We need a straight fitting that joins plain plastic tube to the ports on wet benches and chemical cabinets. Our customers run HF, other acids, ammonia, solvents and ultrapure water, so nothing may corrode or shed metal into the line. The tube is 1/4 inch, 6.35 mm outside and either 4.35 or 3.95 mm inside. The port is a female 1/4 NPT. Fitters work behind panels with ordinary spanners. They cut the tube square and want no other tube preparation. They often can't see the joint, so they must know by feel when it's tight. It also has to come apart again for a tube change.

It must hold 6 bar at room temperature and 1.5 bar with liquid at 180 °C. The tube should take three times the push of the 6 bar before it slips out. We want 1.5 litres of water a minute through it, with no spot faster than 3 m/s. Space is tight: 56 mm end to end before tightening, and everything inside a 28 mm circle.

Plan on 20,000 a year at about 6 dollars each to make, tooling apart. We're a small plastics moulding shop with a few lathes. Thick solid lumps come off our presses with voids in them, and we have nobody to spare for hand trimming or fiddly assembly.

# The design

**What the joint must carry**

I size for 7 bar, to leave margin over the 6 asked. Pressure acts on the tube's full outside area, 31.7 mm².

- Thrust at 6 bar is 0.6 × 31.7 = 19 N, so the tube must hold 57 N. At 7 bar the figures are 22 N and 66 N.
- Every wetted piece meets HF, solvents and 180 °C. That rules out metal, polypropylene and PVDF, which is good to about 150 °C. PTFE and PFA stand all of it.
- Both creep, so the joint must allow retightening.

**Sealing on a plain tube**

| Option | Result |
|---|---|
| Flared tube end | Needs a flaring tool and heat at the bench; the brief allows only a square cut |
| Push-in with O-ring and gripping collet | Puts an elastomer in HF and solvents at 180 °C; a metal collet is barred |
| One ferrule | The same ring must be soft to seal and firm to grip, and the nut turns directly on it |
| Two ferrules | Soft one seals, firmer one grips and slips against the nut; one more loose piece |

I take two ferrules. The nut pushes the back one, which pushes the front one into a cone in the body. The front ferrule seals outside on the cone and inside on the tube.

**Cone angles and the length limit**

The front ferrule has 8° a side and the body cone 11°, so the thin tip closes first. The tip is 7.4 mm outside with a 6.55 mm bore, a wall of 0.43 mm. The cone narrows to a 6.6 mm socket, so the tip must shrink by about 0.8 mm. Its 0.2 mm play on the tube goes first; the rest squeezes the tube and thins the PTFE.

A gentler pair, 4° and 7°, would wedge harder for the same push. It would lengthen the fitting by about 8.8 mm to 59.6 mm, over the 56 allowed. With 8° and 11° it is 50.8 mm.

**Gripping without cutting**

The back ferrule's nose has a 45° chamfer and enters a matching recess in the front ferrule. Pushing cams its sharp 6.50 mm edge in on the tube. After 0.85 mm of closing, the flange reaches the front ferrule's rear face.

The flange is needed. I estimate at least 380 N on the ferrules at full tightness, still to be measured. The nose section is about 19 mm², so alone it would see 20 MPa, above PFA's yield of about 14 MPa.

**Thread and tightening**

The nut thread is 1/2-20 UNF, pitch 1.27 mm. Its lead angle is 1.27 / (π × 11.9), about 2°, so friction locks it. One turn by fingers and 1½ by spanner advance the nut 3.18 mm. About a quarter turn of that takes up the extra play that lets in tube 0.1 mm over size.

**Knowing by feel that it's tight**

| Option | Result |
|---|---|
| Counting turns | Easy to lose count behind a panel |
| Hard stop | Felt clearly, but leaves no travel to take up creep |
| Clicking teeth | Felt, and more clicks remain for retightening |

The nut's rim carries twelve saw teeth and the body's neck two opposite springy pawls. At 2½ turns the teeth reach 0.2 mm past the pawls. Each tooth is worth 1.27 / 12 = 0.11 mm, so the fitter should feel two clicks. The steep tooth backs resist loosening.

**Spanner flats inside the 28 mm circle**

The body's hexagon is 22 mm across flats. The pawls span 17 mm, so a spanner jaw thicker than the 6.5 mm hexagon still passes 2.5 mm outside them. Over the rounded corners the hexagon measures 25.1 mm; a 25 mm hexagon would measure 28.6 and break the limit. The nut has finger ribs, 19.5 mm across, and a 15.8 mm hexagon for a 16 mm spanner.

**Flow path and pressure wall**

The body's bore is 7 mm at the port and 4.4 mm at the tube stop, close to the larger tube's bore. The narrowest place is the waist squeezed into the tube. Squeezed to about 6 mm outside, with its wall section unchanged, the thick-walled tube keeps about 3.36 mm there: 25,000 mm³/s / 8.9 mm² = 2.8 m/s.

At the port end, about 2 mm of wall remains under the thread roots. Hoop stress at 7 bar is 0.7 × 7 / (11.1 − 7) = 1.2 MPa.

**Moulding against turning, at 20,000 a year**

Turning the body from 26 mm rod would use about 39 g of fluoropolymer. The whole moulded fitting weighs about 20 g. At 6 dollars a piece, that settles moulding for everything that can be melted.

| Piece | Material | Process | What it asks of the shape |
|---|---|---|---|
| Body | PFA | Injection moulded, halves parted along the axis, two round slides | Slides meet at the tube stop; one slide forms the whole cone without a seam; pipe thread unscrews with the other |
| Front ferrule | PTFE | Turned from 12 mm rod, as PTFE won't flow in a mould | Bore cut while the rod is thick, then the cone, ending at the thin tip |
| Back ferrule | PFA | Injection moulded, parted round the flange | One tapered pin forms bore and gripping edge |
| Nut | PFA | Injection moulded along its axis on an unscrewing spindle | Ribs and hexagon drafted 0.6° toward the back; bores step down from the rim |

Against voids, an open dish 1 mm deep in the hexagon's port face thins it from 6.5 to 5.5 mm next to the pipe thread. The body's gate sits on a flattened corner, and the back ferrule's on a small flat, so neither stub needs trimming flush.

No parts are bought in. The user supplies tube, port and thread tape.

**Putting it together**

Wash and dry the pieces. Drop the front ferrule into the cone tip first, set the back ferrule on it nose first, and run the nut on until it touches. Every bore that the tube passes through is still larger than the tube, which slides in to its stop. No jig is needed.

**Check against the brief**

| Target | Verdict |
|---|---|
| 6.35 mm tube, square cut only | Met on drawn sizes only: catalogue tube at the top of its usual ±0.1 mm is 6.45 mm and enters ferrule bores of 6.50 and 6.55 and a socket of 6.5 to 6.6 mm; ferrule bores of 6.40 and 6.45 mm would stop it. The 0.05 mm left must cover the moulded bores' scatter, so their lower limits have to be set and trial mouldings gauged |
| 1/4 NPT port | Met: 1:16 taper thread on a 13 mm stem; standard needs 10.2 mm |
| No corrosion or metal | Met: PFA and PTFE only |
| 6 bar at room temperature | To be tested: 7 bar alone puts 1.2 MPa in the port end, but the cone's wall, 0.95 mm at the mouth, also takes the ferrule's wedging. That hoop stress has to be worked out first, and the wall thickened if it nears PFA's yield |
| 1.5 bar at 180 °C | To be tested after a heat cycle |
| Tube holds 57 N | Not met yet: estimates run from 63 to 81 N, fresh and at 20 °C, and a loss of 6 N in the first heat cycle uses up the lowest one's margin. A firmer grip for the back ferrule has to be worked out, then tested on the thinnest and thickest tube, also after that cycle |
| 1.5 l/min under 3 m/s | Not met on every tube: about 2.8 m/s at the estimated waist, but 3.2 m/s if a 6.45 mm tube with a 3.95 mm bore is squeezed to the same 6 mm. The front ferrule must squeeze less there, by a thinner tip or wider socket; to be tested |
| 56 mm long | Met: 50.8 mm |
| Inside 28 mm circle | Met: 25.1 mm |
| Tight by feel | To be tested: two clicks |
| Comes apart | Nut unscrews and frees both ferrules; turning its steep tooth backs past the pawls, and release from a used tube, to be tested |
| 20,000 a year, no hand trimming | Served by three moulded pieces, one turned piece and two gate flats; the nut has no gate flat, so its stub is to be checked |
| No voids from thick lumps | Not met yet: the hexagon is still 5.5 to 6.5 mm thick and the nut's end wall about 5 mm. Before release both must be hollowed out further, to depths that still carry the spanner and, in the nut, the push on the ferrules, and trial mouldings sawn open to look for voids |
| 6 dollars | Not costed: resin, press time and turning are still to be priced; served by moulding near to shape and by having no bought parts |

**Weak spots**

- The low pull-out estimate is under my own 66 N aim, and creep will lower it. The joint must be retightened after its first heat cycle. A tube that slips out sprays HF, so I accept this one, and release the fitting, only once the back ferrule grips hard enough to hold 57 N after that cycle, before any retightening.
- With no hard stop, a determined fitter can overtighten. The pawls work near PFA's elastic limit, and extra clicks leave some set. This stays open: the fitting needs a stop beyond the retightening travel, and pawls that bend further without set.
- When tight, 2.5 mm of the front ferrule lies between the body's mouth and the nut's close pocket. PTFE can creep into that space. How much sealing force this costs is still to be worked out; if too much, the nut's pocket must start nearer the mouth.
- Ferrules keep some set. Scored or flattened ones are replaced as a pair.
- The moulds suit one resin grade and its shrinkage; another grade needs its own allowance before steel is cut.

The model doesn't yet have the changes called for above: its hexagon and the nut's end wall still lack the further hollowing, its back ferrule still has only the grip estimated here, its front ferrule's tip and the socket still squeeze the tube to about 6 mm, and it has neither the stop beyond the retightening travel nor pawls that bend further without set.

design.py (build123d, millimetres) builds the pieces and their assembly, and ends with product, the parts list, where each made piece names the folder of its shop programs. Its other words: bodies: what moves as one, the first standing still; joints: a tree, each at 0 in the pose drawn; after: joints that move first; flexible: thin and springy; followers: pushed along until they touch; order: each copy with the way it comes from, and how far; show: about six seconds of the product at work; stands: false if it is held, hung or bolted down; mounted: what a wall, door or bench holds; comes_out: pulls right out; pushed: stays until it is moved on; bends: pressed aside as the other moves; limbs: a latch, tab or flap that bends as part of its piece; yearly: how many are made in a year; spec: the ratings, loads, sizes and flows of such a product.

FILE: design.py
from math import radians, tan

from build123d import *


def slope(angle):
    return tan(radians(angle))


# Tube: the user's own plain 1/4 inch tube, cut square, up to 0.1 over its size
TUBE_D = 6.35
# Port thread: 1/4-18 NPT male, ASME B1.20.1; crests, flanks and roots taper 1:16 from the small end
NPT_END_D, NPT_PITCH, NPT_TAPER, NPT_CHAMFER = 13.26, 1.411, 1 / 16, 1
# Nut thread: 1/2-20 UNF, ASME B1.1
UNF_D, UNF_PITCH, FLANK_ANGLE = 12.7, 1.27, 30
DRAFT = 0.6

# Body, from its port end
PIPE_L = 13
HEX_AF, HEX_T, HEX_CORNER_R, HEX_EDGE_R = 22, 6.5, 1, 0.6
NECK_D, NECK_L, NECK_R, UNF_L, NOSE_L = 11.1, 5.5, 0.8, 8.5, 0.7
PAWL_SPAN, PAWL_ROOT_D, PAWL_GAP = 17, 10.4, 2.2
PAWL_W, PAWL_THIN, PAWL_THICK, PAWL_END_R, PAWL_ROOT_R = 3.6, 0.8, 1.05, 0.3, 0.2
GATE_FLAT_W = 4
FIELD_W, FIELD_L, FIELD_DEPTH, FIELD_DRAFT = 6, 4, 0.2, 10
MOUTH_D = 9.2
CONE_ANGLE = 11  # steeper than the ferrule, so that its tip closes first
SOCKET_D, SOCKET_ENTRY_D, SOCKET_DEPTH = TUBE_D + 0.15, TUBE_D + 0.25, 12.5
BORE_D, STOP_R, PORT_BORE_D, PORT_BORE_L = 4.4, 0.2, 7, 18.5
DISH_D, DISH_FLOOR_D, DISH_DEPTH = 20, 16.5, 1
SHOULDER_Z = PIPE_L + HEX_T
PAWL_Z = SHOULDER_Z + PAWL_GAP
GATE_FLAT_Y = (HEX_AF - GATE_FLAT_W / 2) * slope(30)
UNF_Z = SHOULDER_Z + NECK_L
BODY_L = UNF_Z + UNF_L + NOSE_L
STOP_Z = BODY_L - SOCKET_DEPTH

# Ferrules, from their tips
FERRULE_D, EDGE_R = 10.6, 0.3
SLIDE_D = TUBE_D + 0.2
FRONT_L, FRONT_ANGLE = 12.5, 8
FRONT_TIP_D = 7.4
FRONT_CONE_L = (FERRULE_D - FRONT_TIP_D) / 2 / slope(FRONT_ANGLE)
BACK_L, BACK_TIP_D, BACK_NOSE_D, BACK_NOSE_L = 5.2, 7, 8.2, 2.3
BACK_SLOPE, LEAD_IN = 10, 0.3
# The sharp gripping edge slides over the tube until the nose is cammed in; the bore widens behind it
GRIP_D, BACK_BORE_D = TUBE_D + 0.15, TUBE_D + 0.3
BACK_FLAT_Y = FERRULE_D / 2 - 0.25  # keeps the gate's stub clear of the nut
RECESS_D, RECESS_L, CAM_ANGLE = BACK_NOSE_D + 0.1, 0.8, 45
CAM_L = (BACK_NOSE_D - BACK_TIP_D) / 2 / slope(CAM_ANGLE)
RECESS_DEPTH = RECESS_L + (RECESS_D - SLIDE_D) / 2 / slope(CAM_ANGLE)
LEAD_IN_D = BACK_BORE_D + 2 * LEAD_IN

# Nut, from its rim
NUT_L, BARREL_L, BARREL_D = 24.1, 16.6, 18
NUT_AF, NUT_CORNER_R, NUT_EDGE_R = 15.8, 3.5, 0.7
RIBS, RIB_D, RIB_W, RIB_R = 12, 19.5, 2.2, 0.25
TEETH, TOOTH_H, TOOTH_RAMP, TOOTH_LAND, TOOTH_BACK = 12, 1, 1.6, 0.3, 0.2
TOOTH_IN_D, TOOTH_TIP_D, TOOTH_OUT_D, TOOTH_PHASE = 14.8, 16, 17.6, 12
NUT_THREAD_L, NUT_CHAMFER = 12.2, 0.4
POCKET_D, HOLE_D = FERRULE_D + 0.2, TUBE_D + 0.25

# As supplied, the pieces just touch: tip on the cone, nose in the recess, end wall on the back ferrule
TURNS = 2.5  # one by the fingers and 1 1/2 by spanner, until the pawls have clicked twice
CLICK = 0.2  # how far the teeth then reach past the pawls; further clicks, 0.1 each, take up creep
PULL_UP = TURNS * UNF_PITCH
FRONT_Z = BODY_L - (MOUTH_D - FRONT_TIP_D) / 2 / slope(CONE_ANGLE)
BACK_Z = FRONT_Z + FRONT_L - RECESS_L - (RECESS_D - BACK_TIP_D) / 2 / slope(CAM_ANGLE)
# Closing up spreads the front ferrule's rim into the pocket and cams the gripping edge in to 6.2
CLOSE_UP = BACK_Z + BACK_NOSE_L - FRONT_Z - FRONT_L
# The rest wedges the front ferrule along the whole cone; its tip swages a waist of 6 into the tube
SEAT = PULL_UP - CLOSE_UP
NUT_Z = PAWL_Z + PAWL_THICK + TOOTH_H + PULL_UP - CLICK
WALL_Z = BACK_Z + BACK_L - NUT_Z
AXIS_Z = HEX_AF / 2


def npt_d(z):
    """Diameter over the port thread's crests, at z from its small end."""
    return NPT_END_D + z * NPT_TAPER


# One unbroken taper thread, listed two turns at a time with the diameter at their middle
NPT_STATIONS = [NPT_CHAMFER + turns * NPT_PITCH for turns in (1, 3, 5, 7)]
BODY_THREADS = [
    *({"male": True, "d": round(npt_d(z), 2), "pitch": NPT_PITCH, "taper": NPT_TAPER,
       "from": [0, 0, z - NPT_PITCH], "to": [0, 0, z + NPT_PITCH]} for z in NPT_STATIONS),
    {"male": True, "d": UNF_D, "pitch": UNF_PITCH, "from": [0, 0, UNF_Z + UNF_L], "to": [0, 0, UNF_Z]}]
NUT_THREADS = [{"male": False, "d": UNF_D, "pitch": UNF_PITCH, "from": [0, 0, 0], "to": [0, 0, NUT_THREAD_L]}]


def back_drop(d):
    """How far the back ferrule's sloping back, and the nut's end wall, fall from the bore to diameter d."""
    return (d - SLIDE_D) / 2 * slope(BACK_SLOPE)


def half(*rows):
    """Half section of a round piece, from rows of (diameter, z)."""
    return [(d / 2, z) for d, z in rows]


def corner(section, d, z):
    """The corner of a half section that lies nearest to (diameter, z)."""
    return section.vertices().sort_by_distance((d / 2, z))[0]


def make_body():
    end_d = npt_d(NPT_CHAMFER)
    flank = (UNF_D - NECK_D) / 2 * slope(FLANK_ANGLE)
    middle = PIPE_L + HEX_T / 2
    root_z = SHOULDER_Z - HEX_AF / 2 * slope(DRAFT)
    cone_z = BODY_L - (MOUTH_D - SOCKET_ENTRY_D) / 2 / slope(CONE_ANGLE)
    port_end_d = PORT_BORE_D - 2 * PORT_BORE_L * slope(DRAFT)
    throat_z = PORT_BORE_L + (port_end_d - BORE_D) / 2
    throat_d = BORE_D + 2 * (STOP_Z - throat_z) * slope(DRAFT)
    # A springy blade, clear of the hexagon: the nut's teeth ride up its face and drop behind its thick edge
    with BuildPart() as pawl:
        with BuildSketch(Plane.YZ.offset(PAWL_ROOT_D / 2)):
            Polygon((-PAWL_W / 2, PAWL_Z), (PAWL_W / 2, PAWL_Z), (PAWL_W / 2, PAWL_Z + PAWL_THIN),
                    (-PAWL_W / 2, PAWL_Z + PAWL_THICK), align=None)
        extrude(amount=(PAWL_SPAN - PAWL_ROOT_D) / 2, taper=DRAFT)
        fillet(pawl.edges().group_by(Axis.X)[-1], PAWL_END_R)
    with BuildPart() as body:
        # Half of the hexagon, drafted from the parting line through two corners
        with BuildSketch(Plane.XY.offset(PIPE_L)) as hexagon:
            RegularPolygon(HEX_AF / 2, 6, major_radius=False, rotation=30)
            fillet(hexagon.vertices(), HEX_CORNER_R)
            split(bisect_by=Plane.YZ)
        extrude(amount=HEX_T)
        draft(body.faces().sort_by(Axis.Z)[-1], Plane.YZ, DRAFT)
        fillet(body.edges().filter_by(Axis.Z, reverse=True).filter_by(Plane.YZ, reverse=True), HEX_EDGE_R)
        mirror(about=Plane.YZ)
        # One corner is flattened, so that the gate's stub stays clear of the spanner
        split(bisect_by=Plane.XZ.offset(-GATE_FLAT_Y))
        with Locations((0, 0, PIPE_L + DISH_DEPTH / 2)):
            Cone(DISH_D / 2, DISH_FLOOR_D / 2, DISH_DEPTH, mode=Mode.SUBTRACT)
        # Marking field on one flat
        with BuildSketch(Plane.YZ.offset(-HEX_AF / 2)):
            with Locations((0, middle)):
                Rectangle(FIELD_W, FIELD_L)
        extrude(amount=FIELD_DEPTH, taper=FIELD_DRAFT, mode=Mode.SUBTRACT)
        # Taper thread, neck, straight thread and nose
        with BuildSketch(Plane.XZ) as stem:
            Polygon(half((0, 0), (end_d - 2 * NPT_CHAMFER, 0), (end_d, NPT_CHAMFER),
                         (npt_d(root_z), root_z), (NECK_D, root_z), (NECK_D, UNF_Z), (UNF_D, UNF_Z + flank),
                         (UNF_D, UNF_Z + UNF_L - flank), (NECK_D, UNF_Z + UNF_L), (NECK_D, BODY_L),
                         (0, BODY_L)), align=None)
            fillet(corner(stem, NECK_D, root_z), NECK_R)
        revolve(axis=Axis.Z)
        # Two opposite pawls on the neck
        with PolarLocations(0, 2):
            add(pawl.part)
        fillet(body.edges(Select.NEW), PAWL_ROOT_R)
        # Flow bore, tube stop, socket and sealing cone
        with BuildSketch(Plane.XZ) as passage:
            Polygon(half((0, 0), (PORT_BORE_D, 0), (port_end_d, PORT_BORE_L), (throat_d, throat_z),
                         (BORE_D, STOP_Z), (SOCKET_D, STOP_Z), (SOCKET_ENTRY_D, cone_z),
                         (MOUTH_D, BODY_L), (0, BODY_L)), align=None)
            fillet(corner(passage, SOCKET_D, STOP_Z), STOP_R)
        revolve(axis=Axis.Z, mode=Mode.SUBTRACT)
    return body.part


def make_front_ferrule():
    with BuildPart() as ferrule:
        with BuildSketch(Plane.XZ) as section:
            Polygon(half((SLIDE_D, 0), (FRONT_TIP_D, 0), (FERRULE_D, FRONT_CONE_L), (FERRULE_D, FRONT_L),
                         (RECESS_D, FRONT_L), (RECESS_D, FRONT_L - RECESS_L), (SLIDE_D, FRONT_L - RECESS_DEPTH)),
                    align=None)
            fillet(corner(section, FERRULE_D, FRONT_L), EDGE_R)
        revolve(axis=Axis.Z)
    return ferrule.part


def make_back_ferrule():
    entry_z = BACK_L - back_drop(LEAD_IN_D)
    # Pulled up, the nose has closed on the tube and the flange backs the front ferrule's rear face against creep
    with BuildPart() as ferrule:
        with BuildSketch(Plane.XZ) as section:
            Polygon(half((GRIP_D, 0), (BACK_TIP_D, 0), (BACK_NOSE_D, CAM_L), (BACK_NOSE_D, BACK_NOSE_L),
                         (FERRULE_D, BACK_NOSE_L), (FERRULE_D, BACK_L - back_drop(FERRULE_D)), (LEAD_IN_D, entry_z),
                         (BACK_BORE_D, entry_z - LEAD_IN)), align=None)
            fillet(section.vertices().group_by(Axis.X)[-1], EDGE_R)
        revolve(axis=Axis.Z)
        split(bisect_by=Plane.XZ.offset(-BACK_FLAT_Y))
    return ferrule.part


def make_nut():
    step_z = NUT_THREAD_L + (UNF_D - POCKET_D) / 2
    pocket_entry_d = POCKET_D + 2 * (WALL_Z - step_z) * slope(DRAFT)
    hole_entry_d = HOLE_D + 2 * (NUT_L - WALL_Z) * slope(DRAFT)
    # The ramp leads when tightening; the steep back resists loosening
    with BuildPart() as tooth:
        with BuildSketch(Plane.YZ.offset(UNF_D / 2)):
            Polygon((-TOOTH_RAMP, 0), (0, -TOOTH_H), (TOOTH_LAND, -TOOTH_H), (TOOTH_LAND + TOOTH_BACK, 0), align=None)
        extrude(amount=(TOOTH_OUT_D - UNF_D) / 2)
    with BuildPart() as nut:
        # Barrel with finger ribs
        with BuildSketch():
            Circle(BARREL_D / 2)
            with PolarLocations(0, RIBS):
                Rectangle(RIB_D / 2, RIB_W, align=(Align.MIN, Align.CENTER))
        extrude(amount=BARREL_L)
        draft(nut.faces().filter_by(Axis.Z, reverse=True), Plane.XY, DRAFT)
        fillet(nut.edges().filter_by_position(Axis.Z, 1, BARREL_L - 1), RIB_R)
        # Spanner hexagon
        with BuildSketch(Plane.XY.offset(BARREL_L)):
            RegularPolygon(NUT_AF / 2, 6, major_radius=False)
        extrude(amount=NUT_L - BARREL_L, taper=DRAFT)
        fillet(nut.edges().group_by(Axis.Z)[-2], NUT_CORNER_R)
        fillet(nut.edges().group_by(Axis.Z)[-1], NUT_EDGE_R)
        # Rim teeth
        with PolarLocations(0, TEETH, TOOTH_PHASE):
            add(tooth.part)
        # The teeth's inner slope, lead-in and thread; behind them ferrule pocket, end wall and tube hole
        with BuildSketch(Plane.XZ) as room:
            Polygon(half((0, -TOOTH_H), (TOOTH_TIP_D, -TOOTH_H), (TOOTH_IN_D, 0),
                         (UNF_D + 2 * NUT_CHAMFER, 0), (UNF_D, NUT_CHAMFER), (UNF_D, NUT_THREAD_L),
                         (pocket_entry_d, step_z), (POCKET_D, WALL_Z - back_drop(POCKET_D)),
                         (hole_entry_d, WALL_Z - back_drop(hole_entry_d)), (HOLE_D, NUT_L - NUT_CHAMFER),
                         (HOLE_D + 2 * NUT_CHAMFER, NUT_L), (0, NUT_L)), align=None)
            fillet(corner(room, POCKET_D, WALL_Z), EDGE_R)
        revolve(axis=Axis.Z, mode=Mode.SUBTRACT)
    return nut.part


if __name__ == "__main__":
    lying = (0, 90, 0)
    assembly = Compound(children=[
        Location((0, 0, AXIS_Z), lying) * make_body(),  # Body-1
        Location((FRONT_Z, 0, AXIS_Z), lying) * make_front_ferrule(),  # Front ferrule-1
        Location((BACK_Z, 0, AXIS_Z), lying) * make_back_ferrule(),  # Back ferrule-1
        Location((NUT_Z, 0, AXIS_Z), lying) * make_nut(),  # Nut-1
    ])

TIGHT, NUT_OFF, BACK_OUT, FRONT_OUT = 360 * TURNS, -360 * 7, -3, -5
INWARD = [-1, 0, 0]
PAWLS = {"upper pawl": -1, "lower pawl": 1}
LENGTH = NUT_Z + NUT_L
BAR = 7

product = {
    "name": "PFA male connector, 1/4 inch tube to 1/4 NPT",
    "yearly": 20000,
    "pieces": {
        "Body": {"folder": "body", "material": "PFA", "finish": "translucent white plastic", "threads": BODY_THREADS},
        # Its tip and rear rim, 0.4 to 1.4 thick, give all round and keep some set
        "Front ferrule": {"folder": "front_ferrule", "material": "PTFE", "finish": "white plastic", "flexible": True},
        "Back ferrule": {"folder": "back_ferrule", "material": "PFA", "finish": "white plastic"},
        "Nut": {"folder": "nut", "material": "PFA", "finish": "translucent white plastic", "threads": NUT_THREADS}},
    "bodies": {"body": ["Body-1"], "front": ["Front ferrule-1"], "back": ["Back ferrule-1"], "nut": ["Nut-1"]},
    "joints": [
        {"name": "tighten", "type": "screw", "on": "body", "moves": "nut", "at": [NUT_Z, 0, AXIS_Z], "axis": INWARD,
         "pitch": UNF_PITCH, "range": [NUT_OFF, TIGHT], "comes_out": True},
        # The nut drives the front ferrule into the cone through the back one; the range has 0.1 to spare
        {"name": "seal", "type": "slide", "on": "body", "moves": "front", "at": [FRONT_Z, 0, AXIS_Z], "axis": INWARD,
         "range": [FRONT_OUT, SEAT + 0.1], "comes_out": True},
        {"name": "grip", "type": "slide", "on": "front", "moves": "back", "at": [BACK_Z, 0, AXIS_Z], "axis": INWARD,
         "range": [BACK_OUT, CLOSE_UP], "comes_out": True, "after": {"tighten": NUT_OFF}}],
    "limbs": [{"name": name, "of": "Body-1", "range": [0, 4], "axis": [0, side, 0],
               "at": [PAWL_Z + PAWL_THICK / 2, 0, AXIS_Z - side * NECK_D / 2],
               "box": [[min(side * NECK_D, side * HEX_AF) / 2, -PAWL_W, PAWL_Z - 0.5],
                       [max(side * NECK_D, side * HEX_AF) / 2, PAWL_W, PAWL_Z + PAWL_THICK + 0.5]]}
              for name, side in PAWLS.items()],
    "followers": [{"joint": "seal", "between": ["Back ferrule-1", "Nut-1"], "pushed": True},
                  *({"joint": name, "between": [name, "Nut-1"], "toward": -1} for name in PAWLS)],
    "bends": [["Front ferrule-1", "Body-1"], ["Front ferrule-1", "Back ferrule-1"]],
    "order": [{"put": ["Body-1"]},
              {"put": ["Front ferrule-1"], "from": [1, 0, 0], "travel": 12},
              {"put": ["Back ferrule-1"], "from": [1, 0, 0], "travel": 12},
              {"put": ["Nut-1"], "from": [1, 0, 0], "travel": 30}],
    "show": [{"move": {"tighten": NUT_OFF}, "seconds": 1.5},
             {"move": {"grip": BACK_OUT, "seal": FRONT_OUT}, "seconds": 1},
             {"move": {"grip": 0, "seal": 0}, "seconds": 1},
             {"move": {"tighten": 0}, "seconds": 1.5},
             {"move": {"tighten": TIGHT, "grip": CLOSE_UP}, "seconds": 1.5}],
    "stands": False,
    "mounted": ["Body-1"],
    "spec": {
        # The pressure holds at 20 C; at 200 C about 2 bar are left
        "size": [LENGTH, None, HEX_AF], "grams": 20, "bar": BAR, "range_c": [-40, 200],
        "mates": [["Body-1", "1/4 NPT", [0, 0, AXIS_Z], INWARD],
                  ["Body-1", "compression socket 6.35", [BODY_L, 0, AXIS_Z], [1, 0, 0]]],
        "wetted": ["Body-1", "Front ferrule-1"],
        "meets": ["HF", "HCl", "H2SO4", "NH4OH", "solvents", "ultrapure water"],
        # The tube pulls on the gripping edge with three times its pressure thrust
        "loads": [{"in": "Body-1", "bar": BAR}, {"on": "Back ferrule-1", "newtons": 66, "way": [1, 0, 0]}],
        # From the tube stop on, the liquid runs inside the user's tube, which isn't drawn
        "flows": [{"of": "acid", "bar": BAR, "in": [1, 0, AXIS_Z], "out": [LENGTH - 1, 0, AXIS_Z], "bore": 3.8}]},
}
